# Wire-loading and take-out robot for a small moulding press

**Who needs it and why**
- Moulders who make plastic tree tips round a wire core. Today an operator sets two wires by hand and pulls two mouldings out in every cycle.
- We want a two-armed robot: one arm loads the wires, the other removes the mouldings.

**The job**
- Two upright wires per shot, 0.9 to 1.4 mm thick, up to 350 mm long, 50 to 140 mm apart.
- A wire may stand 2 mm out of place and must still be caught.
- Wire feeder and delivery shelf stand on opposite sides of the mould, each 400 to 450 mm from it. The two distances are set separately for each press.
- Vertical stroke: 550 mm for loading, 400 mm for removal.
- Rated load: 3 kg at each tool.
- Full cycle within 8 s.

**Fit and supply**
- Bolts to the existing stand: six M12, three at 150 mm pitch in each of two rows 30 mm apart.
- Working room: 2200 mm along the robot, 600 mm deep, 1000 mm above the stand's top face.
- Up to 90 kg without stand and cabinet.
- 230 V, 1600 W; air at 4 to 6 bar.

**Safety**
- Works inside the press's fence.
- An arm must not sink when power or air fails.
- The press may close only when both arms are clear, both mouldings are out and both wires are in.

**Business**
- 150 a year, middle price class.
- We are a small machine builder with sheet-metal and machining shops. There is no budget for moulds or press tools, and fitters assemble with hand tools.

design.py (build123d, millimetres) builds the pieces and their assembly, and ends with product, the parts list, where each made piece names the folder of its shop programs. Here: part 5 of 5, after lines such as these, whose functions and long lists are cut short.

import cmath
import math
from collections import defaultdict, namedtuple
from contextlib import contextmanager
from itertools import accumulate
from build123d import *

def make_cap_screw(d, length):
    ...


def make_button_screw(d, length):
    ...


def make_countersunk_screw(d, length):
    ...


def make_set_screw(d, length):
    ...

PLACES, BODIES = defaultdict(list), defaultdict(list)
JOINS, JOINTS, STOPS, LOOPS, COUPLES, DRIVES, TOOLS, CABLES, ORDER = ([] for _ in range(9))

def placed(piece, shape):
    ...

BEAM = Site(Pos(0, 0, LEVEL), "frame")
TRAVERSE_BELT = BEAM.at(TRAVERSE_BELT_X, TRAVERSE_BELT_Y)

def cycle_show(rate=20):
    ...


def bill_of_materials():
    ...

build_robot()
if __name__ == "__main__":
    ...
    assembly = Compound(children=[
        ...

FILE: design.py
        *placed("Button screw M4x10", make_button_screw(4, 10)),  # Button screw M4x10
        *placed("Button screw M4x12", make_button_screw(4, 12)),  # Button screw M4x12
        *placed("Button screw M5x8", make_button_screw(5, 8)),  # Button screw M5x8
        *placed("Countersunk screw M5x16", make_countersunk_screw(5, 16)),  # Countersunk screw M5x16
        *placed("Countersunk screw M6x16", make_countersunk_screw(6, 16)),  # Countersunk screw M6x16
        *placed("Screw M2.5x16", make_cap_screw(2.5, 16)),  # Screw M2.5x16
        *placed("Screw M3x10", make_cap_screw(3, 10)),  # Screw M3x10
        *placed("Screw M3x12", make_cap_screw(3, 12)),  # Screw M3x12
        *placed("Screw M3x16", make_cap_screw(3, 16)),  # Screw M3x16
        *placed("Screw M3x20", make_cap_screw(3, 20)),  # Screw M3x20
        *placed("Screw M3x25", make_cap_screw(3, 25)),  # Screw M3x25
        *placed("Screw M3x30", make_cap_screw(3, 30)),  # Screw M3x30
        *placed("Screw M4x8", make_cap_screw(4, 8)),  # Screw M4x8
        *placed("Screw M4x10", make_cap_screw(4, 10)),  # Screw M4x10
        *placed("Screw M4x12", make_cap_screw(4, 12)),  # Screw M4x12
        *placed("Screw M4x14", make_cap_screw(4, 14)),  # Screw M4x14
        *placed("Screw M4x16", make_cap_screw(4, 16)),  # Screw M4x16
        *placed("Screw M4x20", make_cap_screw(4, 20)),  # Screw M4x20
        *placed("Screw M4x30", make_cap_screw(4, 30)),  # Screw M4x30
        *placed("Screw M4x40", make_cap_screw(4, 40)),  # Screw M4x40
        *placed("Screw M5x12", make_cap_screw(5, 12)),  # Screw M5x12
        *placed("Screw M5x16", make_cap_screw(5, 16)),  # Screw M5x16
        *placed("Screw M5x20", make_cap_screw(5, 20)),  # Screw M5x20
        *placed("Screw M6x16", make_cap_screw(6, 16)),  # Screw M6x16
        *placed("Screw M6x80", make_cap_screw(6, 80)),  # Screw M6x80
        *placed("Set screw M3x4", make_set_screw(3, 4)),  # Set screw M3x4
        *placed("Set screw M3x8", make_set_screw(3, 8)),  # Set screw M3x8
        *placed("Set screw M4x25", make_set_screw(4, 25)),  # Set screw M4x25
    ])

    product = {
        "name": "Twin-carriage wire-insert and take-out robot",
        "yearly": 150,
        "pieces": bill_of_materials(),
        "bodies": BODIES,
        "joins": JOINS,
        "joints": JOINTS,
        "stops": STOPS,
        "loops": LOOPS,
        "couples": COUPLES,
        "drives": DRIVES,
        "tools": TOOLS,
        # All rails come from the control cabinet, which has the main switch and a 10 A breaker, through one socket for each carriage:
        # - 230 V three-phase from four servo amplifiers, 2.8 A rated and limited to 5.6 A each: one 7 mm cable to each motor
        #   (4 x 0.75 mm2 with earth; on the lifts 2 x 0.5 mm2 more for the brake, 24 V 0.3 A from the amplifier's brake relay).
        #   Earth wires of 1.5 mm2 bond each carriage, the beam and the connector box.
        # - 5 V 0.2 A from each amplifier: one 7 mm screened cable to each encoder. The controller's limits rest on these absolute
        #   encoders. The home switch guards the left end, the end switch the right, and the neighbour switch the gap between the
        #   carriages: one that meets its flag at over 0.5 m/s is stopped at full torque.
        # - 24 V from the 150 W control supply, fused in the cabinet at 2 A for each carriage and at 0.5 A each for the home switch, the
        #   end switch and the beacon (0.13 A), which go straight to the sockets. One 7 mm fourteen-core reaches each terminal board.
        #   There a 0.5 A fuse feeds the arm-up switch, the catch switch, on B the neighbour switch (on A that plug stays free), and by a
        #   6 mm ten-core the tool's two wire sensors and its reed switches (the pusher's on A, both strippers' in series on B).
        # - 24 V for the valves, through the safety relay and the same cables, fused at 2 A in the cabinet and at 0.5 A on the board.
        #   Valves hang on the controller's outputs, switches and sensors on its inputs.
        # - Air at 4 to 6 bar from the stand's filter-regulator, with a soft-start dump valve on the valves' rail and a pressure switch on
        #   an input: 8 mm to each carriage, 6 mm to the valves, 4 mm to the cylinders.
        # An arm goes down only while its catch switch reports the pin withdrawn. The mould may close only when both arms are up, B's
        # sensors have seen both mouldings come out, and A's have seen both wires go with the pusher to the end of its stroke.
        # The pendant's two-channel stop button withdraws that permit, cuts the valves' rail and dumps the air. The amplifiers brake at
        # full torque; after 0.2 s the safety relay drops their contactor and both brakes, and resistors short the motors.
        # The belts run open, so the robot works inside the press's fence, whose gate is in the same circuit.
        "cables": CABLES,
        "order": ORDER,
        "show": cycle_show(),
        "carries": [{"on": [tool["on"]], "newtons": 10 * tool["payload_kg"]} for tool in TOOLS],
        "stands": False,
        "mounted": ["Mounting plate-1"],
        "spec": {"volts": 230, "watts": 1600, "grams": 78000, "mates": [["Mounting plate-1", "M12"]]},
    }
